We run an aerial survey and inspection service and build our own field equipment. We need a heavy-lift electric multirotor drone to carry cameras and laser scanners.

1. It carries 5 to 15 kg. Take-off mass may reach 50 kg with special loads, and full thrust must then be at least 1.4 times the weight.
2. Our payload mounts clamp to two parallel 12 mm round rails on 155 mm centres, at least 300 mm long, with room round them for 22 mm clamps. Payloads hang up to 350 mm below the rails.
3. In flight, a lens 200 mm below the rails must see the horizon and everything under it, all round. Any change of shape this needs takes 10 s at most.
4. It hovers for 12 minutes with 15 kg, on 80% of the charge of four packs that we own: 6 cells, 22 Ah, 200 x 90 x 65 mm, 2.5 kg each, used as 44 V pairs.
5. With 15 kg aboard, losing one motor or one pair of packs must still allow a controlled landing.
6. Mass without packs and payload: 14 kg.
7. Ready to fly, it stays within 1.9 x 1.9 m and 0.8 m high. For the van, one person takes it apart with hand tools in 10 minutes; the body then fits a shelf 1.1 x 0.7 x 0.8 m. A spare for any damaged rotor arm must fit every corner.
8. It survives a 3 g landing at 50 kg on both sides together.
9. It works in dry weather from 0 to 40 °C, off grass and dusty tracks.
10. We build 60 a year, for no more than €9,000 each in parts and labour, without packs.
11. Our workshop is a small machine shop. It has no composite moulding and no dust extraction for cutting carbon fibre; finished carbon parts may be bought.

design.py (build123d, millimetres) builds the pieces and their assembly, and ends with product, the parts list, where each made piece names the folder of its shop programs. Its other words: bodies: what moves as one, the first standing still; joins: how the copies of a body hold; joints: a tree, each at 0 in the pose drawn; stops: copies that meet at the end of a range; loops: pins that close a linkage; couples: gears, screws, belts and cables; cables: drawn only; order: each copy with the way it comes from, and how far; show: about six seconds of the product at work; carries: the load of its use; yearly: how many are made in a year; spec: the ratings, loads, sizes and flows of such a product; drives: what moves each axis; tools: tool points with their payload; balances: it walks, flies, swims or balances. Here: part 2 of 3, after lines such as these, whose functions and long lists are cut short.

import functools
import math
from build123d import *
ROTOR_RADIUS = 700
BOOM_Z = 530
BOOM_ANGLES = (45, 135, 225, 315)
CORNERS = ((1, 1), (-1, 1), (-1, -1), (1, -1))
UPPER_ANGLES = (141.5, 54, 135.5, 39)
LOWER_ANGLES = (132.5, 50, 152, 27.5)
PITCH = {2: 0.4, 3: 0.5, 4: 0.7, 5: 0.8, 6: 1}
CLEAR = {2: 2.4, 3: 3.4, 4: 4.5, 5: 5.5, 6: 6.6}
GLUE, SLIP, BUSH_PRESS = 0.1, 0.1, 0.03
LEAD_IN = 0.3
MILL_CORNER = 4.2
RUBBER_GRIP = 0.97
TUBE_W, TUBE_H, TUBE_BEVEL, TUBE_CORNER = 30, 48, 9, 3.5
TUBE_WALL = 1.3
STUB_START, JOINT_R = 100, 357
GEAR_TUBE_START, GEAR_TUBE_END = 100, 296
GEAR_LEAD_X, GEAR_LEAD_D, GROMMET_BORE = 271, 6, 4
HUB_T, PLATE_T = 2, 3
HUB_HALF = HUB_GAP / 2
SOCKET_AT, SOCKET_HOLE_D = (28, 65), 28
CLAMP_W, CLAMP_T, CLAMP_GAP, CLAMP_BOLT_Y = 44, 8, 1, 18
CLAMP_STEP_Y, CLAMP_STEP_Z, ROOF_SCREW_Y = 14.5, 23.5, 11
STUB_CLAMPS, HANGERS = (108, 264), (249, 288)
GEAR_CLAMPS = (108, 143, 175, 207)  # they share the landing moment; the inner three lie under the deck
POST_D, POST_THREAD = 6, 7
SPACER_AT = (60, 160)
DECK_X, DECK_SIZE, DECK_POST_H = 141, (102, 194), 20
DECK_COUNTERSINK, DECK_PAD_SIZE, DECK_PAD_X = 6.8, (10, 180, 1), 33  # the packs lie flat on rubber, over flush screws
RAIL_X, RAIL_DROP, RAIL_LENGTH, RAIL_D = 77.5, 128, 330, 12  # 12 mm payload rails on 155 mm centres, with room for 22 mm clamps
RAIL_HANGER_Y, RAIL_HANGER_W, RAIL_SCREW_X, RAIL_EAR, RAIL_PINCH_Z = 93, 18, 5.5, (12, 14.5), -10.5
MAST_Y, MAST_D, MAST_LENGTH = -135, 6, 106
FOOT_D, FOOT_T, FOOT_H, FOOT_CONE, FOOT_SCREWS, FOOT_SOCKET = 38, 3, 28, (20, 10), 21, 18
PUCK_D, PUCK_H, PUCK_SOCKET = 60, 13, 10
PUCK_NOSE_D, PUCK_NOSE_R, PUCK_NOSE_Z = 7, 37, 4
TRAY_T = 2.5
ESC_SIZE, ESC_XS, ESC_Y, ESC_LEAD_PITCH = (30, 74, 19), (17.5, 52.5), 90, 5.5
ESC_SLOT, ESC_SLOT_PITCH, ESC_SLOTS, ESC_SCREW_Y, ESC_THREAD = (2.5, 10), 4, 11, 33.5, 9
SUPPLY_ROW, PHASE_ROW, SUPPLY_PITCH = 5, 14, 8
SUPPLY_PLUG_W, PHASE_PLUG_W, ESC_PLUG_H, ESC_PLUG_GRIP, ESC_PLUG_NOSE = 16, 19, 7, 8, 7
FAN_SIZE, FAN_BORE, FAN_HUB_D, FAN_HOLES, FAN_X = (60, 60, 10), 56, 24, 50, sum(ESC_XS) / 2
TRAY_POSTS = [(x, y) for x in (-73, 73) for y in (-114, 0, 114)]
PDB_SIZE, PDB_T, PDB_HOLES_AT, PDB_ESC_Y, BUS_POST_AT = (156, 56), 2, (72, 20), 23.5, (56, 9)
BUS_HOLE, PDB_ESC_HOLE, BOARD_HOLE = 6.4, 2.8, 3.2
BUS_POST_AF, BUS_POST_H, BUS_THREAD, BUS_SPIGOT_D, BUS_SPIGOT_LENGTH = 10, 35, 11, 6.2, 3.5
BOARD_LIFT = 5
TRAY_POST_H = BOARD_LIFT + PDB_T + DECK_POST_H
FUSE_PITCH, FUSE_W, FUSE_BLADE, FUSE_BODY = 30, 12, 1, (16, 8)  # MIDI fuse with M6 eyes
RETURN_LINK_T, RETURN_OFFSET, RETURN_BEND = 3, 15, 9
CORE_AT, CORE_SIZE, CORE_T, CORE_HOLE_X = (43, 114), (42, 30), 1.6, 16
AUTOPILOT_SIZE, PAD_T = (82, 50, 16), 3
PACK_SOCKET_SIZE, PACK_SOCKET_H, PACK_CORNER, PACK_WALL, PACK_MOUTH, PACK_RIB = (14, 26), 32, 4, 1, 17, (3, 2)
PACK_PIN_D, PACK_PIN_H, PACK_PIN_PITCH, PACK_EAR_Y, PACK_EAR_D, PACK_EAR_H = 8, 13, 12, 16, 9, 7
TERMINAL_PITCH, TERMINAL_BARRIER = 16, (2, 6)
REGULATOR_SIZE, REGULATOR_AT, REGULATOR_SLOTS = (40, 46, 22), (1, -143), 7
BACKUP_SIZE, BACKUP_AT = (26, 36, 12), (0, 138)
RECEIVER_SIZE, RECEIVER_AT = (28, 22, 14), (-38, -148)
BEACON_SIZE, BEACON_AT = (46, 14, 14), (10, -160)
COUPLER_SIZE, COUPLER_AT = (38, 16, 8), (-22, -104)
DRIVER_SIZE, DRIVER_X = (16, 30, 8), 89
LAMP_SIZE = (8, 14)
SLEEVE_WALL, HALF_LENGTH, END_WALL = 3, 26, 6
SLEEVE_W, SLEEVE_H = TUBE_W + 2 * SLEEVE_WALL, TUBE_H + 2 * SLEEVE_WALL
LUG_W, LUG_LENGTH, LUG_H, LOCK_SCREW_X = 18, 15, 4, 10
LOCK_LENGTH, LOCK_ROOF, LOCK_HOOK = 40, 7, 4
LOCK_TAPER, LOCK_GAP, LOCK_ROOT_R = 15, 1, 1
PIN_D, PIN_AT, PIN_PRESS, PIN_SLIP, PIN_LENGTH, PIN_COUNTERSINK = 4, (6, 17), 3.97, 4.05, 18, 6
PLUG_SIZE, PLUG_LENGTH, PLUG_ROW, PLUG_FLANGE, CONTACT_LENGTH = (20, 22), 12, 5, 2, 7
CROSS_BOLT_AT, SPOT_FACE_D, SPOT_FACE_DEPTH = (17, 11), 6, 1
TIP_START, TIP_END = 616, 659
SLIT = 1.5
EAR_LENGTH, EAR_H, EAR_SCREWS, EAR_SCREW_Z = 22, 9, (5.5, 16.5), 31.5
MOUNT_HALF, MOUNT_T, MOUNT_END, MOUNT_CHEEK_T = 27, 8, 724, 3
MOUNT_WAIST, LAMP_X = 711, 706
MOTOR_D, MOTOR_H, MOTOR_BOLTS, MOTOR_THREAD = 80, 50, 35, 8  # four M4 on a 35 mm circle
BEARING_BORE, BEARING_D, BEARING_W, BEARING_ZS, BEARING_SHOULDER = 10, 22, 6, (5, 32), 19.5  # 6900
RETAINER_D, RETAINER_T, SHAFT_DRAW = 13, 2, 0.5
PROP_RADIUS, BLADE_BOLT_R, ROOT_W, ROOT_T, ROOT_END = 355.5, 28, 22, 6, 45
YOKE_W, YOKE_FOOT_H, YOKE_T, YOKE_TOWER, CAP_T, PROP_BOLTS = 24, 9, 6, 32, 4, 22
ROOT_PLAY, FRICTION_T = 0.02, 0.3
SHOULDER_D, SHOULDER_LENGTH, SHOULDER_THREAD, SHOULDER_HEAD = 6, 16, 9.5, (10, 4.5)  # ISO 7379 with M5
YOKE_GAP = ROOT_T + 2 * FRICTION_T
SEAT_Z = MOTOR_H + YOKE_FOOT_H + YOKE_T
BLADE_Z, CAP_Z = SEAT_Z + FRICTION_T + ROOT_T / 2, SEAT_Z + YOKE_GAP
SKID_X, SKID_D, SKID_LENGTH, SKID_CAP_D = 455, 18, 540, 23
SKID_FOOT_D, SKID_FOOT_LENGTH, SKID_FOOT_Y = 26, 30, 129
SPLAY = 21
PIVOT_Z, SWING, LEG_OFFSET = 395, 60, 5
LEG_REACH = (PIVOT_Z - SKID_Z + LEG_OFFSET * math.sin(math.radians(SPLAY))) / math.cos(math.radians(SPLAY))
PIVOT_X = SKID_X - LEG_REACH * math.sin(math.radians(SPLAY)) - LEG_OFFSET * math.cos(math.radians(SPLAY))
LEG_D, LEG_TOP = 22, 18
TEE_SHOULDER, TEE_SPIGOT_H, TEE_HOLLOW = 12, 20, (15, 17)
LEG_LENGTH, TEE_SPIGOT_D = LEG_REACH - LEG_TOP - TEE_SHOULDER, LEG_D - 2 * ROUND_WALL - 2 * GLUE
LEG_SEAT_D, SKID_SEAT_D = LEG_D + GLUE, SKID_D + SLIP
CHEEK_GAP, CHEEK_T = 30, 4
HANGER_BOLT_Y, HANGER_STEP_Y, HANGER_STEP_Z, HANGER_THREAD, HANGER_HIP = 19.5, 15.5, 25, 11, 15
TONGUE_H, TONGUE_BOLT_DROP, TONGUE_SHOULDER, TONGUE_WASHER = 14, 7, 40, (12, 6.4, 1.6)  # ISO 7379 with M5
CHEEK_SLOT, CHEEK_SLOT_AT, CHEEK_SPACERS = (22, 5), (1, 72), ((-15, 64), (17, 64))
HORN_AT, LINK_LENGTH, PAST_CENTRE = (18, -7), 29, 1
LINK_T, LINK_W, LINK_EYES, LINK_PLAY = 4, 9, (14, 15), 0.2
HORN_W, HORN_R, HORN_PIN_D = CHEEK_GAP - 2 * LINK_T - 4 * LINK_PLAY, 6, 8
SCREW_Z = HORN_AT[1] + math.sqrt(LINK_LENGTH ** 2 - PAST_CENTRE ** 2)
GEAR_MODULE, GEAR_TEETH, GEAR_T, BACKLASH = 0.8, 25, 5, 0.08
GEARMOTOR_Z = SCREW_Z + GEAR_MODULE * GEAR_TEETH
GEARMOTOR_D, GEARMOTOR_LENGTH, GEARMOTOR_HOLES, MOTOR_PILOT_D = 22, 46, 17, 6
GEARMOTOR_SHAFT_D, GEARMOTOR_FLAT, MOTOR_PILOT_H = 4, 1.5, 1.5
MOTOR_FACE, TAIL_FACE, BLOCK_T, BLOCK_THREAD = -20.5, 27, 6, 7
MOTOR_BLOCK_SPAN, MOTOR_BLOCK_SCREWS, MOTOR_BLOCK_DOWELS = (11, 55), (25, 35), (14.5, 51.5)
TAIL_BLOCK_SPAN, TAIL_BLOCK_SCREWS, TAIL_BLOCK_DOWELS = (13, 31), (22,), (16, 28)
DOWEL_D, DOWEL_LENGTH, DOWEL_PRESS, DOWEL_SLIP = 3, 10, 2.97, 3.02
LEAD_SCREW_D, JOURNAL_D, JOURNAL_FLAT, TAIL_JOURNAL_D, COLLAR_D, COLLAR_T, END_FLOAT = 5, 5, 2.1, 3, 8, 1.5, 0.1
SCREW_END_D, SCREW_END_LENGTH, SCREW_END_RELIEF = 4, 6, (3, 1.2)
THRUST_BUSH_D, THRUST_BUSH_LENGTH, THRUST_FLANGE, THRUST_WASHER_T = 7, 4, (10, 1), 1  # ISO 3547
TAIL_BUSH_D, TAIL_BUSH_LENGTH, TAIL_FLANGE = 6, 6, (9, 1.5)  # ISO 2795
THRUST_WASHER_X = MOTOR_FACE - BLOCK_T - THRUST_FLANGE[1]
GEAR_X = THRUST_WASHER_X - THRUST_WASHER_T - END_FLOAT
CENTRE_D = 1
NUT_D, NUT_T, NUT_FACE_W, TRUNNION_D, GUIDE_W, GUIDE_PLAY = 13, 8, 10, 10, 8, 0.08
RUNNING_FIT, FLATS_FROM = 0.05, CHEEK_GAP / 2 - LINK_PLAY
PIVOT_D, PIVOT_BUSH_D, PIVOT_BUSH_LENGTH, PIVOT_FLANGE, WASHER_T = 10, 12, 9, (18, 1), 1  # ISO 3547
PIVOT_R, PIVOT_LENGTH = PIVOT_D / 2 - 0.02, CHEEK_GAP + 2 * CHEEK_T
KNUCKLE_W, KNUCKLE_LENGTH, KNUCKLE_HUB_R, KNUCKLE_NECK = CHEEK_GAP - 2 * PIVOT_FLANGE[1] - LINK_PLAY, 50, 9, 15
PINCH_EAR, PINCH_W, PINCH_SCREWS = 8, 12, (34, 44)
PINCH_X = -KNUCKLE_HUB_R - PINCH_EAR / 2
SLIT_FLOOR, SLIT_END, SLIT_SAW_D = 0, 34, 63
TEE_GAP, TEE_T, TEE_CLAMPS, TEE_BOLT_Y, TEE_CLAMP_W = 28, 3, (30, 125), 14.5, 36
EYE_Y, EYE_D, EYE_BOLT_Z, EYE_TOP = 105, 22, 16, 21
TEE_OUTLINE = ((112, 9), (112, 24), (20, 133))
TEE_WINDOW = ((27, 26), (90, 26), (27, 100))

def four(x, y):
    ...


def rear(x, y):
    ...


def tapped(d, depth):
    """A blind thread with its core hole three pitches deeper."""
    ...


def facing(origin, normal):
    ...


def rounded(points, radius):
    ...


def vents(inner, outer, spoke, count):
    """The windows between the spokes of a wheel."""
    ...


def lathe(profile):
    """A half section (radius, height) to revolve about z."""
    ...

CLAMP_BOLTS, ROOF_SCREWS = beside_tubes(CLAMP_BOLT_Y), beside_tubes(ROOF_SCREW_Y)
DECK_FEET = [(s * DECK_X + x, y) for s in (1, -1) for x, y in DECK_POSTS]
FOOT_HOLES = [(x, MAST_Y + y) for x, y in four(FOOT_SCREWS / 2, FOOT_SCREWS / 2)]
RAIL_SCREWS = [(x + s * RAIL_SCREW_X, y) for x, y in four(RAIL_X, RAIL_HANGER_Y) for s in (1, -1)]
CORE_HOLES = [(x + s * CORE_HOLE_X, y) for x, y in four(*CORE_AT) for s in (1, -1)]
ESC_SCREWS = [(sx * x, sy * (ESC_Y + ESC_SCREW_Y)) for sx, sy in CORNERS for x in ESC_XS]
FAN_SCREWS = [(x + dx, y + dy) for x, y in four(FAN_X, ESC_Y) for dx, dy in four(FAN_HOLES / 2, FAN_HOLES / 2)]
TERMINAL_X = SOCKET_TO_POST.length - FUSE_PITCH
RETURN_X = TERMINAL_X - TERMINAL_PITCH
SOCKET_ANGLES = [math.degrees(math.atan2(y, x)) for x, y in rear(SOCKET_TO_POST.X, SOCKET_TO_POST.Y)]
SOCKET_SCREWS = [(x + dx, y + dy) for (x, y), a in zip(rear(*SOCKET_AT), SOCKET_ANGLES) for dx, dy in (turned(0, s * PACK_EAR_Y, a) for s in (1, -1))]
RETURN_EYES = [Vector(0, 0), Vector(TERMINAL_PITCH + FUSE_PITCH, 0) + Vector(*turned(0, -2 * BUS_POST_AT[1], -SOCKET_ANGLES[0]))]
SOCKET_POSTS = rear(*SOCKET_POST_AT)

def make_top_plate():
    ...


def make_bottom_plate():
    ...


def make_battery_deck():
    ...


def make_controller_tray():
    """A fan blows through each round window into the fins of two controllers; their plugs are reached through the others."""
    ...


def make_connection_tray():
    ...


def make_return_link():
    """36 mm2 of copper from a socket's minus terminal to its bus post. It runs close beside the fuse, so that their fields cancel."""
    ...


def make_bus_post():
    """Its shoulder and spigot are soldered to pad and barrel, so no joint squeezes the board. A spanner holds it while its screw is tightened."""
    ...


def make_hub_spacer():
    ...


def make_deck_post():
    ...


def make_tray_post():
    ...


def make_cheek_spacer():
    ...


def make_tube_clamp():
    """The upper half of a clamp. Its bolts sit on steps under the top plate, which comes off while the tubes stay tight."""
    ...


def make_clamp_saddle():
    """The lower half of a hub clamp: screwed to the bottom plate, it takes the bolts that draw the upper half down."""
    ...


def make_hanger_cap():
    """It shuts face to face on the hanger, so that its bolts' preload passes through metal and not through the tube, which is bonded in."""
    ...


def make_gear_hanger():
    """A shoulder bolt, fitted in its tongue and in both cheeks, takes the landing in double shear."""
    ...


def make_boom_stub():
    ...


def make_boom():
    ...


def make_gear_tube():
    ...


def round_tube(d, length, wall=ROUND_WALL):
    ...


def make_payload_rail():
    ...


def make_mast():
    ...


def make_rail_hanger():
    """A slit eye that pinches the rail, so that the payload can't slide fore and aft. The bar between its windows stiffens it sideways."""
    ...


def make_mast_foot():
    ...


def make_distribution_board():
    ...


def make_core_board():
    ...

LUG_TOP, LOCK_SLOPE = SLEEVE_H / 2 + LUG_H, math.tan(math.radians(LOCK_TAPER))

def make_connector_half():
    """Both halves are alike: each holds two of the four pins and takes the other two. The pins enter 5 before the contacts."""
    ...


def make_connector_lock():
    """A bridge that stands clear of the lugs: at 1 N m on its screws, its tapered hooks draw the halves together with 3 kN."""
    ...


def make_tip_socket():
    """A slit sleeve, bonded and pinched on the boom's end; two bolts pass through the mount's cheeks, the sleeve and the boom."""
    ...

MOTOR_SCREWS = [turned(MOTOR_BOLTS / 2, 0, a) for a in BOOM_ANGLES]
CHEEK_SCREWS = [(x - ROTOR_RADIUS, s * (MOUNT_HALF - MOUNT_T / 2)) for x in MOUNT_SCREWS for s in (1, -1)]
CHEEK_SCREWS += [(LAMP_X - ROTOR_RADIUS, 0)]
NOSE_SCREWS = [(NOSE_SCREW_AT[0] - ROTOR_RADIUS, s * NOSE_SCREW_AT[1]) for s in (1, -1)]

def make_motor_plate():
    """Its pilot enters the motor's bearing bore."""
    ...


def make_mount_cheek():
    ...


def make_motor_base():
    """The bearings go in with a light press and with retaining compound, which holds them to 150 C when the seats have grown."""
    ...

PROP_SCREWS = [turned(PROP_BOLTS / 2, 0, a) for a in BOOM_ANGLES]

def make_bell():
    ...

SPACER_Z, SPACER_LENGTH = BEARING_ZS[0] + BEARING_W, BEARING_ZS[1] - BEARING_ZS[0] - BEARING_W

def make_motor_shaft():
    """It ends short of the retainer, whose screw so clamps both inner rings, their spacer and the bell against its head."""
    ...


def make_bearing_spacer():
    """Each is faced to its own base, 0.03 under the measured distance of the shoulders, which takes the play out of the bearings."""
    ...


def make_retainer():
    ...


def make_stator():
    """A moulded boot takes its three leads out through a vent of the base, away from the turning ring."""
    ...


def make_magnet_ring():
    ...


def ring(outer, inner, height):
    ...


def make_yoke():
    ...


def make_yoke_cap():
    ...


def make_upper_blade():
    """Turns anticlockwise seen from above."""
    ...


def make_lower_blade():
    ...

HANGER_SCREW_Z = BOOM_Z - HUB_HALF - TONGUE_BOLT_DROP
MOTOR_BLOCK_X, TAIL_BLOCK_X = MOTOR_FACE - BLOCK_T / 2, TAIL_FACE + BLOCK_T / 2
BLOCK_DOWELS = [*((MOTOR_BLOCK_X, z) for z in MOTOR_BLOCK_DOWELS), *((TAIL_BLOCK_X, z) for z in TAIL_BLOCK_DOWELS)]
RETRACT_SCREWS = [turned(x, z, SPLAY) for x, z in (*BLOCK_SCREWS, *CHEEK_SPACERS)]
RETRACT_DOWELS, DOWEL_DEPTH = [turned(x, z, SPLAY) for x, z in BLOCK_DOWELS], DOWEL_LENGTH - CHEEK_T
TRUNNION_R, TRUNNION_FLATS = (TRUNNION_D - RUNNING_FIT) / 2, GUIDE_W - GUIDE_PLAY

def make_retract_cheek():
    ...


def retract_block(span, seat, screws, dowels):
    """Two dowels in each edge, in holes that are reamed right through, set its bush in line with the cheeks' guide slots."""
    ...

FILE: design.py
def make_motor_block():
    with BuildPart() as p:
        add(retract_block(MOTOR_BLOCK_SPAN, THRUST_BUSH_D, MOTOR_BLOCK_SCREWS, MOTOR_BLOCK_DOWELS))
        with Locations(facing((0, 0, GEARMOTOR_Z), (-1, 0, 0))):
            Hole(MOTOR_PILOT_D / 2, BLOCK_T)
        with Locations(*[facing((0, s * GEARMOTOR_HOLES / 2, GEARMOTOR_Z), (-1, 0, 0)) for s in (1, -1)]):
            CounterSinkHole(CLEAR[2] / 2, 2.25, BLOCK_T, 90)
    return p.part


def make_tail_block():
    return retract_block(TAIL_BLOCK_SPAN, TAIL_BUSH_D, TAIL_BLOCK_SCREWS, TAIL_BLOCK_DOWELS)


JOURNAL_R, TAIL_R, SCREW_FLAT, RELIEF_R = JOURNAL_D / 2 - 0.02, TAIL_JOURNAL_D / 2 - 0.02, JOURNAL_FLAT - 0.02, LEAD_SCREW_D / 2 - 0.6
COLLAR_Z, GEAR_BACK, FLATS_END = MOTOR_FACE + THRUST_FLANGE[1], GEAR_X - GEAR_T, THRUST_WASHER_X - THRUST_WASHER_T / 2
SEAT_END = GEAR_BACK + SCREW_END_RELIEF[1]
SCREW_ENDS = (GEAR_BACK - SCREW_END_LENGTH, TAIL_FACE + BLOCK_T - 1)
SCREW_THREAD = (COLLAR_Z + COLLAR_T + 2 * PITCH[LEAD_SCREW_D], TAIL_FACE - TAIL_FLANGE[1] - 1)
SCREW_TAIL_END = [(TAIL_R - LEAD_IN, SCREW_ENDS[1]), (TAIL_R, SCREW_ENDS[1] - LEAD_IN), (TAIL_R, SCREW_THREAD[1]),
                  (RELIEF_R, SCREW_THREAD[1]), (LEAD_SCREW_D / 2, SCREW_THREAD[1] - 0.6)]
SCREW_GEAR_END = [(SCREW_END_D / 2 - 0.5, SCREW_ENDS[0]), (SCREW_END_D / 2, SCREW_ENDS[0] + 0.5), (SCREW_END_D / 2, SEAT_END),
                  (JOURNAL_R, SEAT_END + 0.5), (JOURNAL_R, COLLAR_Z), (COLLAR_D / 2, COLLAR_Z)]


def make_lead_screw():
    """The motor block takes its thrust both ways: from the collar at the down stop, and from lock nut, gear and washer when it lifts.
    The lock nut sets the end float before the gear is bonded. The tail only steadies it."""
    reliefs = ((SCREW_END_RELIEF[0] / 2, GEAR_BACK, SEAT_END), (RELIEF_R, COLLAR_Z + COLLAR_T, SCREW_THREAD[0]))
    with BuildPart() as p:
        revolve(lathe([(0, SCREW_ENDS[0]), *SCREW_GEAR_END, (COLLAR_D / 2, COLLAR_Z + COLLAR_T), (LEAD_SCREW_D / 2, COLLAR_Z + COLLAR_T), *SCREW_TAIL_END[::-1],
                       (CENTRE_D / 2, SCREW_ENDS[1]), (0, SCREW_ENDS[1] - CENTRE_D / 2 / math.tan(math.radians(30)))]), Axis.Z)
        for r, start, end in reliefs:
            revolve(lathe([(r, start), (COLLAR_D, start), (COLLAR_D, end), (r, end)]), Axis.Z, mode=Mode.SUBTRACT)
        with Locations((0, 0, FLATS_END)):
            with GridLocations(1, 2 * SCREW_FLAT + JOURNAL_D, 1, 2):
                Box(JOURNAL_D, JOURNAL_D, FLATS_END - GEAR_BACK, align=(Align.CENTER, Align.CENTER, Align.MAX), mode=Mode.SUBTRACT)
    return p.part


def make_trunnion_nut():
    """The links turn on its trunnions, whose flat ends slide in the cheeks and pass the landing load to them."""
    with BuildPart() as p:
        Cylinder(TRUNNION_R, PIVOT_LENGTH)
        chamfer(p.edges().filter_by(GeomType.CIRCLE), LEAD_IN)
        Cylinder(NUT_D / 2, HORN_W)
        with GridLocations(NUT_T + NUT_D, 1, 2, 1):
            Box(NUT_D, NUT_D, NUT_FACE_W, mode=Mode.SUBTRACT)
        with Locations((0, 0, FLATS_FROM + NUT_D / 2), (0, 0, -FLATS_FROM - NUT_D / 2)):
            with GridLocations(1, TRUNNION_FLATS + NUT_D, 1, 2):
                Box(NUT_D, NUT_D, NUT_D, mode=Mode.SUBTRACT)
        with Locations(facing((0, 0, 0), (1, 0, 0))):
            Hole(LEAD_SCREW_D / 2)
    return p.part


def make_toggle_link():
    with BuildPart() as p:
        with BuildSketch() as s:
            Rectangle(LINK_LENGTH, LINK_W, align=(Align.MIN, Align.CENTER))
            for x, d in zip((0, LINK_LENGTH), LINK_EYES):
                with Locations((x, 0)):
                    Circle(d / 2)
            fillet([v for v in s.vertices() if abs(abs(v.Y) - LINK_W / 2) < 0.01], MILL_CORNER)
        extrude(amount=LINK_T / 2, both=True)
        Hole(HORN_PIN_D / 2)
        with Locations((LINK_LENGTH, 0)):
            Hole(TRUNNION_D / 2)
    return p.part


HORN_PIN_LENGTH, HORN_PIN_SEAT, HORN_PIN_END = CHEEK_GAP - 2 * LINK_PLAY, HORN_PIN_D + BUSH_PRESS, HORN_PIN_D - RUNNING_FIT


def make_horn_pin():
    with BuildPart() as p:
        Cylinder(HORN_PIN_END / 2, HORN_PIN_LENGTH)
        chamfer(p.edges().filter_by(GeomType.CIRCLE), LEAD_IN)
        Cylinder(HORN_PIN_SEAT / 2, HORN_W)
    return p.part


def flatted(d, *flats):
    """A gear's bore, with a flat at each of these distances from its axis."""
    with BuildSketch() as s:
        Circle(d / 2)
        with Locations(*[(0, y + math.copysign(d / 2, y)) for y in flats]):
            Rectangle(d, d, mode=Mode.SUBTRACT)
    return s.sketch


MOTOR_GEAR_BORE, SCREW_GEAR_BORE = (GEARMOTOR_SHAFT_D, GEARMOTOR_FLAT), (JOURNAL_D, JOURNAL_FLAT, -JOURNAL_FLAT)


def gear_wheel(bore):
    pitch_r = GEAR_MODULE * GEAR_TEETH / 2
    base, root, tip = pitch_r * math.cos(math.radians(20)), pitch_r - 1.25 * GEAR_MODULE, pitch_r + GEAR_MODULE

    def flank(r):
        roll = [math.acos(base / v) for v in (pitch_r, r)]
        half = (math.pi * GEAR_MODULE / 2 - BACKLASH) / (2 * pitch_r) + math.tan(roll[0]) - roll[0] - math.tan(roll[1]) + roll[1]
        return r * math.cos(half), r * math.sin(half)

    with BuildSketch() as tooth:
        with BuildLine():
            side = ThreePointArc(flank(base), flank(pitch_r), flank(tip))
            Polyline((root - 1, 0), (root - 1, flank(base)[1]), flank(base))
            Line(side @ 1, (flank(tip)[0], 0))
            mirror(about=Plane.XZ)
        make_face()
    with BuildPart() as p:
        with BuildSketch():
            Circle(root)
            with PolarLocations(0, GEAR_TEETH):
                add(tooth.sketch)
            add(flatted(*bore), mode=Mode.SUBTRACT)
        extrude(amount=GEAR_T)
    return p.part


def make_spur_gear():
    return gear_wheel(MOTOR_GEAR_BORE)


def make_screw_gear():
    return gear_wheel(SCREW_GEAR_BORE)


# The horn's back is tangent to hub and eye; this is its normal
HORN_BACK = Vector(*HORN_AT).normalized().rotate(Axis.Z, math.degrees(math.acos((KNUCKLE_HUB_R - HORN_R) / math.hypot(*HORN_AT))))


def make_knuckle():
    inboard, outboard, ear_top = -KNUCKLE_HUB_R, 2 * LEG_OFFSET + KNUCKLE_HUB_R, PINCH_SCREWS[0] - 5
    with BuildPart() as p:
        with BuildSketch(Plane.XZ) as s:
            Polygon((inboard, -KNUCKLE_LENGTH), (outboard, -KNUCKLE_LENGTH), (outboard, -KNUCKLE_NECK), (KNUCKLE_HUB_R, -KNUCKLE_NECK),
                    (KNUCKLE_HUB_R, 0), (inboard, 0), align=None)
            fillet(s.vertices().sort_by_distance((KNUCKLE_HUB_R, -KNUCKLE_NECK, 0))[0], MILL_CORNER)
            Circle(KNUCKLE_HUB_R)
        extrude(amount=KNUCKLE_W / 2, both=True)
        with BuildSketch(Plane.XZ):
            Polygon((0, -2 * KNUCKLE_NECK), (outboard, -2 * KNUCKLE_NECK), (HORN_AT[0] + HORN_R, HORN_AT[1]), HORN_AT,
                    Vector(*HORN_AT) + HORN_BACK * HORN_R, HORN_BACK * KNUCKLE_HUB_R, (0, 0), align=None)
            with Locations(HORN_AT):
                Circle(HORN_R)
        extrude(amount=HORN_W / 2, both=True)
        with BuildSketch(Plane.XZ):
            Polygon((inboard, -KNUCKLE_LENGTH), (inboard, 2 * PINCH_EAR - ear_top), (inboard - PINCH_EAR, -ear_top), (inboard - PINCH_EAR, -KNUCKLE_LENGTH), align=None)
        extrude(amount=PINCH_W / 2, both=True)
        for (x, z), d in (((0, 0), PIVOT_BUSH_D), (HORN_AT, HORN_PIN_D)):
            with Locations(facing((x, 0, z), (0, 1, 0))):
                Hole(d / 2)
        with Locations(facing((LEG_OFFSET, 0, -KNUCKLE_LENGTH), (0, 0, -1))):
            CounterSinkHole(LEG_SEAT_D / 2, LEG_SEAT_D / 2 + LEAD_IN, KNUCKLE_LENGTH - LEG_TOP, 90)
        with BuildSketch(Plane.XZ):
            with Locations((SLIT_FLOOR - SLIT_SAW_D / 2, -SLIT_END - KNUCKLE_LENGTH / 2)):
                SlotCenterToCenter(KNUCKLE_LENGTH, SLIT_SAW_D, rotation=90)
        extrude(amount=SLIT / 2, both=True, mode=Mode.SUBTRACT)
        with Locations(*[facing((PINCH_X, PINCH_W / 2, -z), (0, 1, 0)) for z in PINCH_SCREWS]):
            Hole(1.5, PINCH_W)
            Hole(CLEAR[3] / 2, PINCH_W / 2)
    return p.part


def make_pivot_pin():
    half = PIVOT_LENGTH / 2
    with BuildPart() as p:
        Cylinder(PIVOT_R, PIVOT_LENGTH)
        chamfer(p.edges().filter_by(GeomType.CIRCLE), LEAD_IN)
        with Locations(facing((0, 0, -half), (0, 0, -1)), Pos(0, 0, half)):
            tapped(4, POST_THREAD)
    return p.part


def make_leg():
    return round_tube(LEG_D, LEG_LENGTH)


def make_skid():
    return round_tube(SKID_D, SKID_LENGTH)


TEE_BOLTS = [(s * TEE_BOLT_Y, z) for z in TEE_CLAMPS for s in (1, -1)] + [(s * EYE_Y, EYE_BOLT_Z) for s in (1, -1)]


def make_tee_plate():
    with BuildPart() as p:
        with BuildSketch():
            add(rounded([*TEE_OUTLINE, *((-y, z) for y, z in TEE_OUTLINE[::-1])], 5))
            for s in (1, -1):
                add(rounded([(s * y, z) for y, z in TEE_WINDOW[::s]], 6), mode=Mode.SUBTRACT)
            with Locations((0, sum(TEE_CLAMPS) / 2)):
                SlotOverall(70, 22, rotation=90, mode=Mode.SUBTRACT)
            with Locations(*TEE_BOLTS):
                Circle(CLEAR[3] / 2, mode=Mode.SUBTRACT)
        extrude(amount=TEE_T)
    return p.part


def make_leg_clamp():
    with BuildPart() as p:
        with BuildSketch():
            with Locations((CLAMP_GAP / 2, 0)):
                Rectangle((TEE_GAP - CLAMP_GAP) / 2, TEE_CLAMP_W, align=(Align.MIN, Align.CENTER))
            Circle(LEG_SEAT_D / 2, mode=Mode.SUBTRACT)
        extrude(amount=CLAMP_T / 2, both=True)
        with Locations(*[facing((0, s * TEE_BOLT_Y, 0), (1, 0, 0)) for s in (1, -1)]):
            Hole(CLEAR[3] / 2)
    return p.part


def make_skid_tee():
    """The leg stands on its shoulder and the skid runs through its eye, so that the plates are braces in their own plane and take no side load."""
    with BuildPart() as p:
        with BuildSketch(Plane.XZ):
            Circle(EYE_D / 2)
            Rectangle(EYE_D, TEE_SHOULDER, align=(Align.CENTER, Align.MIN))
            Circle(SKID_SEAT_D / 2, mode=Mode.SUBTRACT)
        extrude(amount=LEG_D / 2, both=True)
        with BuildSketch(Plane.XY.offset(TEE_SHOULDER)):
            Circle(TEE_SPIGOT_D / 2)
        extrude(amount=TEE_SPIGOT_H)
        chamfer(p.edges().sort_by(Axis.Z)[-1], LEAD_IN)
        with Locations((0, 0, TEE_SHOULDER + TEE_SPIGOT_H)):
            Hole(TEE_HOLLOW[0] / 2, TEE_HOLLOW[1])
    return p.part


def make_skid_eye():
    """A slit eye; the bolt through the tee plates draws it shut on the skid."""
    with BuildPart() as p:
        with BuildSketch(Plane.XZ):
            Circle(EYE_D / 2)
            Polygon((-EYE_D / 2, 0), (EYE_D / 2, 0), (TEE_GAP / 2, TEE_OUTLINE[0][1]), (TEE_GAP / 2, EYE_TOP), (-TEE_GAP / 2, EYE_TOP), (-TEE_GAP / 2, TEE_OUTLINE[0][1]), align=None)
            Circle(SKID_SEAT_D / 2, mode=Mode.SUBTRACT)
            Rectangle(SLIT, EYE_TOP, align=(Align.CENTER, Align.MIN), mode=Mode.SUBTRACT)
        extrude(amount=CLAMP_T / 2, both=True)
        with Locations(facing((0, 0, EYE_BOLT_Z), (1, 0, 0))):
            Hole(CLEAR[3] / 2)
    return p.part


# ---- Bought parts
ON_FLOOR = (Align.CENTER, Align.CENTER, Align.MIN)


@functools.cache
def screw(kind, d, length):
    """ISO 4762 cap, ISO 7380 button or ISO 10642 countersunk screw."""
    r = d / 2
    head = {"cap": [(r, 0), (0.75 * d + 0.5, 0), (0.75 * d + 0.5, d), (0, d)],
            "button": [(r, 0), (0.95 * d, 0), (0.87 * d, 0.22 * d), (0.4 * d, 0.55 * d), (0, 0.55 * d)],
            "countersunk": [(r, -0.62 * d), (1.12 * d, 0), (0, 0)]}[kind]
    with BuildPart() as p:
        revolve(lathe([(0, -length), (r, -length), *head]), Axis.Z)
        with BuildSketch(Plane.XY.offset(head[-1][1])):
            RegularPolygon(0.36 * d, 6)
        extrude(amount=-0.4 * d, mode=Mode.SUBTRACT)
    return p.part


LOCKNUTS = {3: (5.5, 2.4, 4), 4: (7, 3.2, 5), 5: (8, 4.7, 6.2)}  # across flats, hexagon's height, whole height


@functools.cache
def locknut(d):
    flats, hexagon, height = LOCKNUTS[d]
    with BuildPart() as p:
        with BuildSketch():
            RegularPolygon(flats / 2, 6, major_radius=False)
        extrude(amount=hexagon)
        Cylinder(flats / 2 - 0.25, height, align=ON_FLOOR)
        Hole(d / 2)
    return p.part


def shoulder_screw(length):
    head_d, head_h = SHOULDER_HEAD
    with BuildPart() as p:
        Cylinder(head_d / 2, head_h, align=ON_FLOOR)
        chamfer(p.edges().sort_by(Axis.Z)[-1], 0.8)
        Cylinder(SHOULDER_D / 2 - 0.01, length, align=(Align.CENTER, Align.CENTER, Align.MAX))
        Cylinder(2.5, length + SHOULDER_THREAD, align=(Align.CENTER, Align.CENTER, Align.MAX))
        with BuildSketch(Plane.XY.offset(head_h)):
            RegularPolygon(1.5, 6, major_radius=False)
        extrude(amount=-2.5, mode=Mode.SUBTRACT)
    return p.part


def dowel_pin(d, length):
    with BuildPart() as p:
        Cylinder(d / 2, length, align=ON_FLOOR)
        chamfer(p.edges().filter_by(GeomType.CIRCLE), d / 10)
    return p.part


def bush(bore, outer, length, flange):
    with BuildPart() as p:
        Cylinder((outer + BUSH_PRESS) / 2, length - flange[1], align=(Align.CENTER, Align.CENTER, Align.MAX))
        Cylinder(flange[0] / 2, flange[1], align=ON_FLOOR)
        Hole(bore / 2)
    return p.part


def make_grommet():
    with BuildPart() as p:
        Cylinder(GEAR_LEAD_D / 2, TUBE_WALL)
        with Locations((0, 0, TUBE_WALL), (0, 0, -TUBE_WALL)):
            Cylinder(GEAR_LEAD_D / 2 + 1, TUBE_WALL)
        Hole(GROMMET_BORE / 2)
    return p.part


def end_cap(outer, tube, length):
    with BuildPart() as p:
        with Locations((0, 0, 3)):
            Cylinder(outer / 2, length, align=(Align.CENTER, Align.CENTER, Align.MAX))
        fillet(p.edges().sort_by(Axis.Z)[-1], outer / 5)
        Cylinder(RUBBER_GRIP * tube / 2, length, align=(Align.CENTER, Align.CENTER, Align.MAX), mode=Mode.SUBTRACT)
    return p.part


def case(size, radius=2):
    with BuildPart() as p:
        Box(*size, align=ON_FLOOR)
        fillet(p.edges().filter_by(Axis.Z), radius)
    return p.part


def keyed(width, grow=0.0):
    """The section of a controller's plug: two bevelled corners let it in one way round only."""
    with BuildSketch() as s:
        Rectangle(width - 2 + grow, ESC_PLUG_H - 2 + grow)
        chamfer(s.vertices().group_by(Axis.X)[-1], 1.5)
    return s.sketch


ESC_THREADS = [*four(FAN_HOLES / 2 - (FAN_X - ESC_XS[0]), FAN_HOLES / 2), (0, ESC_SCREW_Y)]


def make_speed_controller():
    with BuildPart() as p:
        add(case(ESC_SIZE))
        with GridLocations(1, ESC_SLOT_PITCH, 1, ESC_SLOTS):
            Box(ESC_SIZE[0], *ESC_SLOT, align=ON_FLOOR, mode=Mode.SUBTRACT)
        with BuildSketch(Plane.XZ.offset(ESC_SIZE[1] / 2)):
            for z, width in ((SUPPLY_ROW, SUPPLY_PLUG_W), (PHASE_ROW, PHASE_PLUG_W)):
                with Locations((0, z)):
                    add(keyed(width))
        extrude(amount=-ESC_PLUG_NOSE - 0.5, mode=Mode.SUBTRACT)
        with Locations(*[facing((x, y, 0), (0, 0, -1)) for x, y in ESC_THREADS]):
            Hole(1.5, ESC_THREAD)
    return p.part


def controller_plug(width):
    with BuildPart() as p:
        with BuildSketch(Plane.XZ):
            RectangleRounded(width, ESC_PLUG_H, 1)
        extrude(amount=ESC_PLUG_GRIP)
        with BuildSketch(Plane.XZ):
            add(keyed(width, BUSH_PRESS))
        extrude(amount=-ESC_PLUG_NOSE)
    return p.part


def make_fan():
    with BuildPart() as p:
        add(case(FAN_SIZE, 4))
        extrude(vents(FAN_HUB_D / 2, FAN_BORE / 2, 3, 4), FAN_SIZE[2], mode=Mode.SUBTRACT)
        with GridLocations(FAN_HOLES, FAN_HOLES, 2, 2):
            Hole(CLEAR[3] / 2)
    return p.part


TERMINAL_H = BOARD_LIFT + PDB_T + BUS_POST_H - TRAY_POST_H - TRAY_T


def pack_key(inset=0.0):
    """The section of a pack socket: round at the minus pin and square at the plus pin."""
    w, length = (v - 2 * inset for v in PACK_SOCKET_SIZE)
    with BuildSketch() as s:
        SlotOverall(length, w, rotation=90)
        RectangleRounded(w, length / 2, PACK_CORNER - inset, align=(Align.CENTER, Align.MIN))
    return s.sketch


def make_pack_socket():
    """Both poles of a string in one shroud. Its outline, and a rib on one wall, let the plug in one way round only."""
    floor = PACK_SOCKET_H - PACK_MOUTH
    with BuildPart() as p:
        with BuildSketch():
            SlotCenterToCenter(2 * PACK_EAR_Y, PACK_EAR_D, rotation=90)
        extrude(amount=PACK_EAR_H)
        with BuildSketch():
            SlotCenterPoint((TERMINAL_X / 2, 0), (0, 0), FUSE_W)
        extrude(amount=TERMINAL_H)
        with Locations((TERMINAL_X - TERMINAL_PITCH / 2, 0, TERMINAL_H)):
            Box(TERMINAL_BARRIER[0], FUSE_W, TERMINAL_BARRIER[1], align=ON_FLOOR)
        extrude(pack_key(), PACK_SOCKET_H)
        with BuildSketch(Plane.XY.offset(floor)):
            add(pack_key(PACK_WALL))
            with Locations((PACK_SOCKET_SIZE[0] / 2 - PACK_WALL, 0)):
                Rectangle(*PACK_RIB, align=(Align.MAX, Align.CENTER), mode=Mode.SUBTRACT)
        extrude(amount=PACK_MOUTH, mode=Mode.SUBTRACT)
        with Locations((0, PACK_PIN_PITCH / 2, floor), (0, -PACK_PIN_PITCH / 2, floor)):
            Cylinder(PACK_PIN_D / 2, PACK_PIN_H, align=ON_FLOOR)
        with Locations((TERMINAL_X, 0, TERMINAL_H), (RETURN_X, 0, TERMINAL_H)):
            Hole(3, BUS_THREAD)
        with Locations((0, PACK_EAR_Y), (0, -PACK_EAR_Y)):
            Hole(2, PACK_EAR_H)
    return p.part


def make_string_fuse():
    with BuildPart() as p:
        with BuildSketch():
            SlotCenterToCenter(FUSE_PITCH, FUSE_W)
            with GridLocations(FUSE_PITCH, 1, 2, 1):
                Circle(BUS_HOLE / 2, mode=Mode.SUBTRACT)
        extrude(amount=FUSE_BLADE)
        Box(FUSE_BODY[0], FUSE_W, FUSE_BODY[1])
    return p.part


def make_regulator():
    with BuildPart() as p:
        add(case(REGULATOR_SIZE))
        with Locations((0, 0, REGULATOR_SIZE[2])):
            with GridLocations(5, 1, REGULATOR_SLOTS, 1):
                Box(2.5, REGULATOR_SIZE[1], 6, mode=Mode.SUBTRACT)
    return p.part


def boom_connector(male):
    with BuildPart() as p:
        with BuildSketch(Plane.YZ):
            RectangleRounded(PLUG_SIZE[0] - GLUE, PLUG_SIZE[1] - GLUE, 3.5)
        extrude(amount=PLUG_LENGTH)
        with BuildSketch(Plane.YZ.offset(END_WALL)):
            RectangleRounded(PLUG_SIZE[0] + 2 * PLUG_FLANGE, PLUG_SIZE[1] + 2 * PLUG_FLANGE, 3.5 + PLUG_FLANGE)
        extrude(amount=PLUG_FLANGE)
        with BuildSketch(Plane.YZ):
            with GridLocations(ESC_LEAD_PITCH, 2 * PLUG_ROW, 3, 2):
                Circle(1.75)
            with GridLocations(ESC_LEAD_PITCH, 1, 2, 1):
                Circle(0.75)
        extrude(amount=-CONTACT_LENGTH if male else CONTACT_LENGTH + 1, mode=Mode.ADD if male else Mode.SUBTRACT)
    return p.part


def make_lamp():
    with BuildPart() as p:
        Box(LAMP_SIZE[0], SLEEVE_W, LAMP_SIZE[1])
        with Locations(facing((LAMP_SIZE[0] / 2, 0, 0), (1, 0, 0))):
            Cone(6, 4, 2, align=ON_FLOOR)
        with Locations(*[facing((0, s * SLEEVE_W / 2, 0), (0, s, 0)) for s in (1, -1)]):
            Hole(1.5, POST_THREAD)
    return p.part


def make_puck():
    with BuildPart() as p:
        Cylinder(PUCK_D / 2, PUCK_H, align=ON_FLOOR)
        fillet(p.edges().sort_by(Axis.Z)[-1], 7)
        with Locations(facing((0, 0, PUCK_NOSE_Z), (0, -1, 0))):
            Cylinder(PUCK_NOSE_D / 2, PUCK_NOSE_R, align=ON_FLOOR)
        Cylinder(MAST_D, PUCK_SOCKET, align=(Align.CENTER, Align.CENTER, Align.MAX))
        Cylinder(MAST_D / 2 + GLUE / 2, PUCK_SOCKET, align=(Align.CENTER, Align.CENTER, Align.MAX), mode=Mode.SUBTRACT)
    return p.part


def make_gearmotor():
    with BuildPart() as p:
        Cylinder(GEARMOTOR_D / 2, GEARMOTOR_LENGTH, align=(Align.CENTER, Align.CENTER, Align.MAX))
        Cylinder(MOTOR_PILOT_D / 2 - 0.02, MOTOR_PILOT_H, align=ON_FLOOR)
        with Locations((0, 0, MOTOR_PILOT_H)):
            Hole(GEARMOTOR_SHAFT_D / 2 + 0.02, 6 + MOTOR_PILOT_H)
        with Locations((0, GEARMOTOR_HOLES / 2), (0, -GEARMOTOR_HOLES / 2)):
            Hole(1, 5)
    return p.part


def make_gearmotor_shaft():
    with BuildPart() as p:
        with Locations((0, 0, -6)):
            Cylinder(GEARMOTOR_SHAFT_D / 2, 6 + MOTOR_FACE - GEAR_BACK, align=ON_FLOOR)
        with Locations((0, GEARMOTOR_FLAT, MOTOR_FACE - GEAR_X)):
            Box(GEARMOTOR_SHAFT_D, GEARMOTOR_SHAFT_D, GEAR_T, align=(Align.CENTER, Align.MIN, Align.MIN), mode=Mode.SUBTRACT)
    return p.part


# ---- Places
FLIP, ALONG_X, ALONG_Y = Rot(180, 0, 0), Rot(0, 90, 0), Rot(-90, 0, 0)
UPRIGHT, ABOUT = Rot(90, 0, 0), Rot(0, 0, 180)
HUB = Pos(0, 0, BOOM_Z)
FLOOR_Z, BELLY_Z, ROOF_Z = -HUB_HALF, -HUB_HALF - HUB_T, HUB_HALF + HUB_T
PDB_Z = FLOOR_Z + BOARD_LIFT
CONNECTION_Z = PDB_Z + PDB_T + DECK_POST_H
ESC_Z = BELLY_Z - TRAY_POST_H
DECK_Z = ROOF_Z + DECK_POST_H
AUTOPILOT_Z = CONNECTION_Z + TRAY_T + PAD_T
MAST_Z = ROOF_Z + FOOT_H - FOOT_SOCKET
BOOMS = [HUB * Rot(0, 0, a) for a in BOOM_ANGLES]
SIDES = [HUB, HUB * ABOUT]
HALVES = [b * Pos(JOINT_R, 0, 0) * way for b in BOOMS for way in (ABOUT, Pos())]
LOCKS = [b * Pos(JOINT_R, 0, 0) * way * Pos(0, 0, LUG_TOP + LOCK_GAP) for b in BOOMS for way in (Pos(), FLIP)]
MOUNTS = [b * Pos(ROTOR_RADIUS, 0, 0) * way for b in BOOMS for way in (Pos(), FLIP)]
MOTORS = [m * Pos(0, 0, MOUNT_HALF) for m in MOUNTS]
ROTOR_ANGLES = [a for pair in zip(UPPER_ANGLES, LOWER_ANGLES) for a in pair]
ROTORS = [Pos(m.position) * Rot(0, 0, a) * (FLIP if i % 2 else Pos()) for i, (m, a) in enumerate(zip(MOTORS, ROTOR_ANGLES))]
LEGS = [way * Pos(PIVOT_X, 0, PIVOT_Z) * Rot(0, -SPLAY, 0) for way in (Pos(), ABOUT)]
TEES = [leg * Pos(LEG_OFFSET, 0, -LEG_REACH) for leg in LEGS]
LINKS = [leg * Pos(HORN_AT[0], 0, HORN_AT[1]) * UPRIGHT * Rot(0, 0, math.degrees(math.acos(PAST_CENTRE / LINK_LENGTH))) for leg in LEGS]
CHEEKS = [way * Pos(PIVOT_X, 0, PIVOT_Z) for way in (Pos(), ABOUT)]
HUB_CLAMPS = [b * Pos(r, 0, 0) for b in BOOMS for r in STUB_CLAMPS] + [s * Pos(x, 0, 0) for s in SIDES for x in GEAR_CLAMPS]
GEAR_HANGERS = [s * Pos(x, 0, 0) for s in SIDES for x in HANGERS]
CORES = [HUB * Pos(x, y, PDB_Z) * (Pos() if y > 0 else ABOUT) for x, y in four(*CORE_AT)]
ESC_FACES = [HUB * Pos(sx * x, sy * ESC_Y, ESC_Z) * Rot(0, 0, 90 - 90 * sy) * Pos(0, -ESC_SIZE[1] / 2, 0) for sx, sy in CORNERS for x in ESC_XS]

SOCKETS = [HUB * Pos(x, y, CONNECTION_Z + TRAY_T) * Rot(0, 0, a) for (x, y), a in zip(rear(*SOCKET_AT), SOCKET_ANGLES)]
FUSES = [at * Pos(TERMINAL_X + FUSE_PITCH / 2, 0, TERMINAL_H) for at in SOCKETS]
RETURNS = [at * Pos(RETURN_X, 0, TERMINAL_H) * way for at, way in zip(SOCKETS, (Pos(), Pos(0, 0, RETURN_LINK_T) * FLIP))]
TERMINALS = [*(at * Pos(s * FUSE_PITCH / 2, 0, FUSE_BLADE) for at in FUSES for s in (1, -1)),
             *(at * Pos(RETURN_X + eye.X, s * eye.Y, TERMINAL_H + RETURN_LINK_T) for at, s in zip(SOCKETS, (1, -1)) for eye in RETURN_EYES)]
TONGUES, TONGUE_FACE = [s * x for s in (1, -1) for x in HANGERS], CHEEK_GAP / 2 + CHEEK_T
RAIL_HANGERS = [HUB * Pos(x, y, -RAIL_DROP) * (Pos() if x > 0 else ABOUT) for x, y in four(RAIL_X, RAIL_HANGER_Y)]
BLADE_SEATS = [r * Pos(s * BLADE_BOLT_R, 0, SEAT_Z) for r in ROTORS for s in (1, -1)]
INBOARD = Rot(0, -90, 0)


def on_top(points, z):
    return [HUB * Pos(x, y, z) for x, y in points]


def beneath(points, z):
    return [HUB * Pos(x, y, z) * FLIP for x, y in points]


def from_side(x, y, z):
    """A screw whose head bears on the face at y and looks away from the middle."""
    return facing((x, y, z), (0, math.copysign(1, y), 0))


if __name__ == "__main__":
    clamp, hanger, spacer, deck_post, tray_post = make_tube_clamp(), make_gear_hanger(), make_hub_spacer(), make_deck_post(), make_tray_post()
    deck, stub, boom, gear_tube, rail, rail_hanger = make_battery_deck(), make_boom_stub(), make_boom(), make_gear_tube(), make_payload_rail(), make_rail_hanger()
    half, lock, tip, motor_plate, mount_cheek = make_connector_half(), make_connector_lock(), make_tip_socket(), make_motor_plate(), make_mount_cheek()
    base, bell, shaft, retainer, stator, magnets = make_motor_base(), make_bell(), make_motor_shaft(), make_retainer(), make_stator(), make_magnet_ring()
    yoke, cap, upper_blade, lower_blade = make_yoke(), make_yoke_cap(), make_upper_blade(), make_lower_blade()
    cheek, motor_block, tail_block, lead_screw, nut = make_retract_cheek(), make_motor_block(), make_tail_block(), make_lead_screw(), make_trunnion_nut()
    gear, knuckle, pivot, leg, skid = make_spur_gear(), make_knuckle(), make_pivot_pin(), make_leg(), make_skid()
    tee_plate, leg_clamp, eye, core = make_tee_plate(), make_leg_clamp(), make_skid_eye(), make_core_board()
    dowel, grommet, esc, fan, lamp = dowel_pin(PIN_D, PIN_LENGTH), make_grommet(), make_speed_controller(), make_fan(), make_lamp()
    pack_socket, fuse, return_link, bus_post = make_pack_socket(), make_string_fuse(), make_return_link(), make_bus_post()
    supply_plug, phase_plug, deck_pad = controller_plug(SUPPLY_PLUG_W), controller_plug(PHASE_PLUG_W), case(DECK_PAD_SIZE)
    outer_ring, inner_ring, board_spacer = ring(BEARING_D, 13.8, BEARING_W), ring(13.8, BEARING_BORE, BEARING_W), ring(POST_D, 3.2, BOARD_LIFT)
    tail_bush, pivot_bush = bush(TAIL_JOURNAL_D, TAIL_BUSH_D, TAIL_BUSH_LENGTH, TAIL_FLANGE), bush(PIVOT_D, PIVOT_BUSH_D, PIVOT_BUSH_LENGTH, PIVOT_FLANGE)
    link, horn_pin, cheek_spacer, thrust_washer = make_toggle_link(), make_horn_pin(), make_cheek_spacer(), ring(THRUST_FLANGE[0], JOURNAL_D + SLIP, THRUST_WASHER_T)
    thrust_bush, screw_gear_wheel, block_dowel = bush(JOURNAL_D, THRUST_BUSH_D, THRUST_BUSH_LENGTH, THRUST_FLANGE), make_screw_gear(), dowel_pin(DOWEL_D, DOWEL_LENGTH)
    hanger_cap, tongue_screw, tongue_washer, tee = make_hanger_cap(), shoulder_screw(TONGUE_SHOULDER), ring(*TONGUE_WASHER), make_skid_tee()
    rail_cap, skid_cap, skid_foot = end_cap(RAIL_D + 3, RAIL_D, 14), end_cap(SKID_CAP_D, SKID_D, 28), ring(SKID_FOOT_D, RUBBER_GRIP * SKID_D, SKID_FOOT_LENGTH)
    gearmotor, gearmotor_shaft, driver = make_gearmotor(), make_gearmotor_shaft(), case(DRIVER_SIZE)
    boom_socket, boom_plug, washer = boom_connector(False), boom_connector(True), ring(12, 4.3, WASHER_T)
    bearing_spacer, blade_bolt, friction_washer = make_bearing_spacer(), shoulder_screw(SHOULDER_LENGTH), ring(ROOT_W, SHOULDER_D + SLIP, FRICTION_T)
    saddle, m3x8, m3x10 = make_clamp_saddle(), screw("button", 3, 8), screw("button", 3, 10)
    assembly = Compound(children=[
        HUB * Pos(0, 0, BELLY_Z) * make_bottom_plate(),  # Bottom plate-1
        HUB * Pos(0, 0, HUB_HALF) * make_top_plate(),  # Top plate-1
        *[at * spacer for at in on_top(four(*SPACER_AT), FLOOR_Z)],  # Hub spacer
        *[at * m3x8 for at in beneath(four(*SPACER_AT), BELLY_Z) + on_top(four(*SPACER_AT), ROOF_Z)],  # Spacer screw
        *[at * FLIP * saddle for at in HUB_CLAMPS],  # Clamp saddle
        *[at * clamp for at in HUB_CLAMPS],  # Tube clamp
        *[at * screw("cap", 3, 30) for at in on_top(CLAMP_BOLTS, CLAMP_STEP_Z)],  # Clamp bolt
        *[at * m3x8 for at in on_top(ROOF_SCREWS, ROOF_Z)],  # Roof screw
        *[at * m3x8 for at in beneath(CLAMP_BOLTS, BELLY_Z)],  # Saddle screw
        *[b * Pos(STUB_START, 0, 0) * stub for b in BOOMS],  # Boom stub
        *[s * Pos(GEAR_TUBE_START, 0, 0) * gear_tube for s in SIDES],  # Gear tube
        *[s * Pos(GEAR_LEAD_X, 0, (TUBE_WALL - TUBE_H) / 2) * grommet for s in SIDES],  # Grommet
        *[s * Pos(DECK_X, 0, DECK_Z) * deck for s in SIDES],  # Battery deck
        *[at * deck_post for at in on_top(DECK_FEET, ROOF_Z) + on_top(four(*PDB_HOLES_AT), PDB_Z + PDB_T)],  # Deck post
        *[at * m3x8 for at in beneath(DECK_FEET, HUB_HALF) + on_top(TRAY_POSTS, FLOOR_Z) + beneath(SOCKET_POSTS, BELLY_Z)],  # Post screw
        *[at * screw("countersunk", 3, 8) for at in on_top(DECK_FEET, DECK_Z + PLATE_T)],  # Deck screw
        *[s * Pos(DECK_X + x, 0, DECK_Z + PLATE_T) * deck_pad for s in SIDES for x in (DECK_PAD_X, -DECK_PAD_X)],  # Deck pad
        HUB * Pos(0, MAST_Y, ROOF_Z) * make_mast_foot(),  # Mast foot-1
        *[at * screw("button", 3, 12) for at in on_top(FOOT_HOLES, ROOF_Z + FOOT_T)],  # Foot screw
        *[at * locknut(3) for at in beneath(FOOT_HOLES, HUB_HALF)],  # Foot nut
        HUB * Pos(0, MAST_Y, MAST_Z) * make_mast(),  # Mast-1
        HUB * Pos(0, MAST_Y, MAST_Z + MAST_LENGTH) * make_puck(),  # Satellite puck-1
        *[at * rail_hanger for at in RAIL_HANGERS],  # Rail hanger
        *[at * m3x8 for at in on_top(RAIL_SCREWS, FLOOR_Z)],  # Hanger screw
        *[at * Pos(RAIL_EAR[0] / 2, 0, RAIL_PINCH_Z) * ALONG_X * screw("cap", 3, 12) for at in RAIL_HANGERS],  # Rail screw
        *[s * Pos(RAIL_X, -RAIL_LENGTH / 2, -RAIL_DROP) * ALONG_Y * rail for s in SIDES],  # Payload rail
        *[HUB * from_side(x, y, -RAIL_DROP) * rail_cap for x, y in four(RAIL_X, RAIL_LENGTH / 2)],  # Rail cap
        HUB * Pos(0, 0, ESC_Z - TRAY_T) * make_controller_tray(),  # Controller tray-1
        *[at * tray_post for at in on_top(TRAY_POSTS, ESC_Z) + on_top(SOCKET_POSTS, FLOOR_Z)],  # Tray post
        *[at * m3x8 for at in beneath(TRAY_POSTS, ESC_Z - TRAY_T) + on_top(four(*PDB_HOLES_AT) + SOCKET_POSTS, CONNECTION_Z + TRAY_T)],  # Tray screw
        *[at * Pos(0, ESC_SIZE[1] / 2, 0) * esc for at in ESC_FACES],  # Speed controller
        *[at * m3x8 for at in beneath(ESC_SCREWS, ESC_Z - TRAY_T)],  # Controller screw
        *[at * Pos(0, 0, SUPPLY_ROW) * supply_plug for at in ESC_FACES],  # Supply plug
        *[at * Pos(0, 0, PHASE_ROW) * phase_plug for at in ESC_FACES],  # Phase plug
        *[at * fan for at in beneath(four(FAN_X, ESC_Y), ESC_Z - TRAY_T)],  # Fan
        *[at * screw("button", 3, 20) for at in beneath(FAN_SCREWS, ESC_Z - TRAY_T - FAN_SIZE[2])],  # Fan screw
        HUB * Pos(0, 0, PDB_Z) * make_distribution_board(),  # Distribution board-1
        *[at * bus_post for at in on_top(four(*BUS_POST_AT), PDB_Z + PDB_T)],  # Bus post
        *[at * core for at in CORES],  # Core board
        *[at * board_spacer for at in on_top(four(*PDB_HOLES_AT) + CORE_HOLES, FLOOR_Z)],  # Board spacer
        *[at * screw("button", 3, 14) for at in beneath(four(*PDB_HOLES_AT) + CORE_HOLES, BELLY_Z)],  # Board screw
        *[at * locknut(3) for at in on_top(CORE_HOLES, PDB_Z + CORE_T)],  # Board nut
        HUB * Pos(0, 0, CONNECTION_Z) * make_connection_tray(),  # Connection tray-1
        *[at * fuse for at in FUSES],  # String fuse
        *[at * return_link for at in RETURNS],  # Return link
        *[at * screw("button", 6, 10) for at in TERMINALS],  # Terminal screw
        HUB * Pos(0, 0, AUTOPILOT_Z - PAD_T) * case((AUTOPILOT_SIZE[0] - 6, AUTOPILOT_SIZE[1] - 6, PAD_T)),  # Damping pad-1
        HUB * Pos(0, 0, AUTOPILOT_Z) * case(AUTOPILOT_SIZE, 6),  # Autopilot-1
        *[at * pack_socket for at in SOCKETS],  # Pack socket
        *[at * screw("button", 4, 8) for at in beneath(SOCKET_SCREWS, CONNECTION_Z)],  # Socket screw
        HUB * Pos(*REGULATOR_AT, FLOOR_Z) * make_regulator(),  # Regulator-1
        HUB * Pos(*BACKUP_AT, FLOOR_Z) * case(BACKUP_SIZE),  # Backup regulator-1
        HUB * Pos(*RECEIVER_AT, BELLY_Z) * FLIP * case(RECEIVER_SIZE),  # Receiver-1
        HUB * Pos(*BEACON_AT, HUB_HALF) * FLIP * case(BEACON_SIZE),  # Arming switch-1
        HUB * Pos(*COUPLER_AT, ROOF_Z) * case(COUPLER_SIZE, 4),  # Compass coupler-1
        *[s * Pos(DRIVER_X, 0, FLOOR_Z) * driver for s in SIDES],  # Retract driver
        *[at * half for at in HALVES],  # Connector half
        *[at * Pos(END_WALL - PIN_LENGTH, PIN_AT[0], s * PIN_AT[1]) * ALONG_X * dowel for at in HALVES for s in (1, -1)],  # Connector pin
        *[at * from_side(CROSS_BOLT_AT[0], SLEEVE_W / 2 - SPOT_FACE_DEPTH, CROSS_BOLT_AT[1]) * screw("cap", 3, 40) for at in HALVES],  # Cross bolt
        *[at * from_side(CROSS_BOLT_AT[0], -SLEEVE_W / 2, CROSS_BOLT_AT[1]) * locknut(3) for at in HALVES],  # Cross nut
        *[at * boom_socket for at in HALVES[::2]],  # Boom socket
        *[at * boom_plug for at in HALVES[1::2]],  # Boom plug
        *[at * lock for at in LOCKS],  # Connector lock
        *[at * Pos(s * LOCK_SCREW_X, 0, LOCK_ROOF) * screw("button", 4, 14) for at in LOCKS for s in (1, -1)],  # Lock screw
        *[b * Pos(JOINT_R + END_WALL, 0, 0) * boom for b in BOOMS],  # Boom
        *[b * Pos(TIP_START, 0, 0) * tip for b in BOOMS],  # Tip socket
        *[b * from_side(TIP_START + x, LUG_W / 2, EAR_SCREW_Z) * screw("cap", 3, 16) for b in BOOMS for x in EAR_SCREWS],  # Tip screw
        *[m * Pos(0, -SLEEVE_W / 2, 0) * UPRIGHT * mount_cheek for m in MOUNTS],  # Mount cheek
        *[m * from_side(x, -SLEEVE_W / 2 - MOUNT_CHEEK_T, z) * m3x8 for m in MOUNTS for x, z in CHEEK_SCREWS],  # Mount screw
        *[m * from_side(x, -SLEEVE_W / 2 - MOUNT_CHEEK_T, z) * screw("cap", 4, 50) for m in MOUNTS[::2] for x, z in NOSE_SCREWS],  # Nose screw
        *[m * from_side(x, SLEEVE_W / 2 + MOUNT_CHEEK_T, z) * locknut(4) for m in MOUNTS[::2] for x, z in NOSE_SCREWS],  # Nose nut
        *[b * Pos(LAMP_X, 0, 0) * lamp for b in BOOMS],  # Lamp
        *[m * motor_plate for m in MOTORS],  # Motor plate
        *[m * Pos(x, y, -MOUNT_T) * FLIP * screw("cap", 4, 14) for m in MOTORS for x, y in MOTOR_SCREWS],  # Motor screw
        *[m * base for m in MOTORS],  # Motor base
        *[m * stator for m in MOTORS],  # Stator
        *[m * Pos(0, 0, z) * outer_ring for m in MOTORS for z in BEARING_ZS],  # Bearing outer ring
        *[r * Pos(0, 0, z) * inner_ring for r in ROTORS for z in BEARING_ZS],  # Bearing inner ring
        *[r * Pos(0, 0, SPACER_Z) * bearing_spacer for r in ROTORS],  # Bearing spacer
        *[r * bell for r in ROTORS],  # Bell
        *[r * magnets for r in ROTORS],  # Magnet ring
        *[r * shaft for r in ROTORS],  # Motor shaft
        *[r * Pos(0, 0, BEARING_ZS[0]) * retainer for r in ROTORS],  # Retainer
        *[r * Pos(0, 0, BEARING_ZS[0] - RETAINER_T) * FLIP * screw("button", 5, 10) for r in ROTORS],  # Retainer screw
        *[r * Pos(0, 0, MOTOR_H) * yoke for r in ROTORS],  # Yoke
        *[r * Pos(0, 0, BLADE_Z) * way * upper_blade for r in ROTORS[::2] for way in (Pos(), ABOUT)],  # Upper blade
        *[r * Pos(0, 0, BLADE_Z) * FLIP * way * lower_blade for r in ROTORS[1::2] for way in (Pos(), ABOUT)],  # Lower blade
        *[at * Pos(0, 0, z) * friction_washer for at in BLADE_SEATS for z in (0, FRICTION_T + ROOT_T)],  # Friction washer
        *[r * Pos(0, 0, CAP_Z) * cap for r in ROTORS],  # Yoke cap
        *[r * Pos(x, y, CAP_Z + CAP_T) * screw("cap", 3, 35) for r in ROTORS for x, y in PROP_SCREWS],  # Yoke screw
        *[at * Pos(0, 0, YOKE_GAP + CAP_T) * blade_bolt for at in BLADE_SEATS],  # Blade bolt
        *[at * Pos(0, 0, -YOKE_T) * FLIP * locknut(5) for at in BLADE_SEATS],  # Blade nut
        *[at * FLIP * hanger for at in GEAR_HANGERS],  # Gear hanger
        *[at * hanger_cap for at in GEAR_HANGERS],  # Hanger cap
        *[at * Pos(0, s * HANGER_BOLT_Y, HANGER_STEP_Z) * screw("cap", 4, 35) for at in GEAR_HANGERS for s in (1, -1)],  # Hanger bolt
        *[c * Pos(0, y, 0) * UPRIGHT * cheek for c in CHEEKS for y in (CHEEK_GAP / 2 + CHEEK_T, -CHEEK_GAP / 2)],  # Retract cheek
        *[c * from_side(x, s * (CHEEK_GAP / 2 + CHEEK_T), z) * m3x10 for c in CHEEKS for s in (1, -1) for x, z in RETRACT_SCREWS],  # Cheek screw
        *[from_side(x, -TONGUE_FACE - TONGUE_WASHER[2], HANGER_SCREW_Z) * tongue_screw for x in TONGUES],  # Tongue screw
        *[from_side(x, s * TONGUE_FACE, HANGER_SCREW_Z) * tongue_washer for s in (-1, 1) for x in TONGUES],  # Tongue washer
        *[from_side(x, TONGUE_FACE + TONGUE_WASHER[2], HANGER_SCREW_Z) * locknut(5) for x in TONGUES],  # Tongue nut
        *[g * Pos(x, -CHEEK_GAP / 2, z) * ALONG_Y * cheek_spacer for g in LEGS for x, z in CHEEK_SPACERS],  # Cheek spacer
        *[g * Pos(MOTOR_FACE - BLOCK_T, 0, 0) * motor_block for g in LEGS],  # Motor block
        *[g * Pos(TAIL_FACE, 0, 0) * tail_block for g in LEGS],  # Tail block
        *[g * from_side(x, s * (CHEEK_GAP / 2 - DOWEL_DEPTH), z) * block_dowel for g in LEGS for x, z in BLOCK_DOWELS for s in (1, -1)],  # Block dowel
        *[g * facing((MOTOR_BLOCK_X + s * BLOCK_T / 2, 0, SCREW_Z), (s, 0, 0)) * thrust_bush for g in LEGS for s in (1, -1)],  # Thrust bush
        *[g * Pos(TAIL_FACE, 0, SCREW_Z) * INBOARD * tail_bush for g in LEGS],  # Screw bush
        *[g * Pos(THRUST_WASHER_X, 0, SCREW_Z) * INBOARD * thrust_washer for g in LEGS],  # Thrust washer
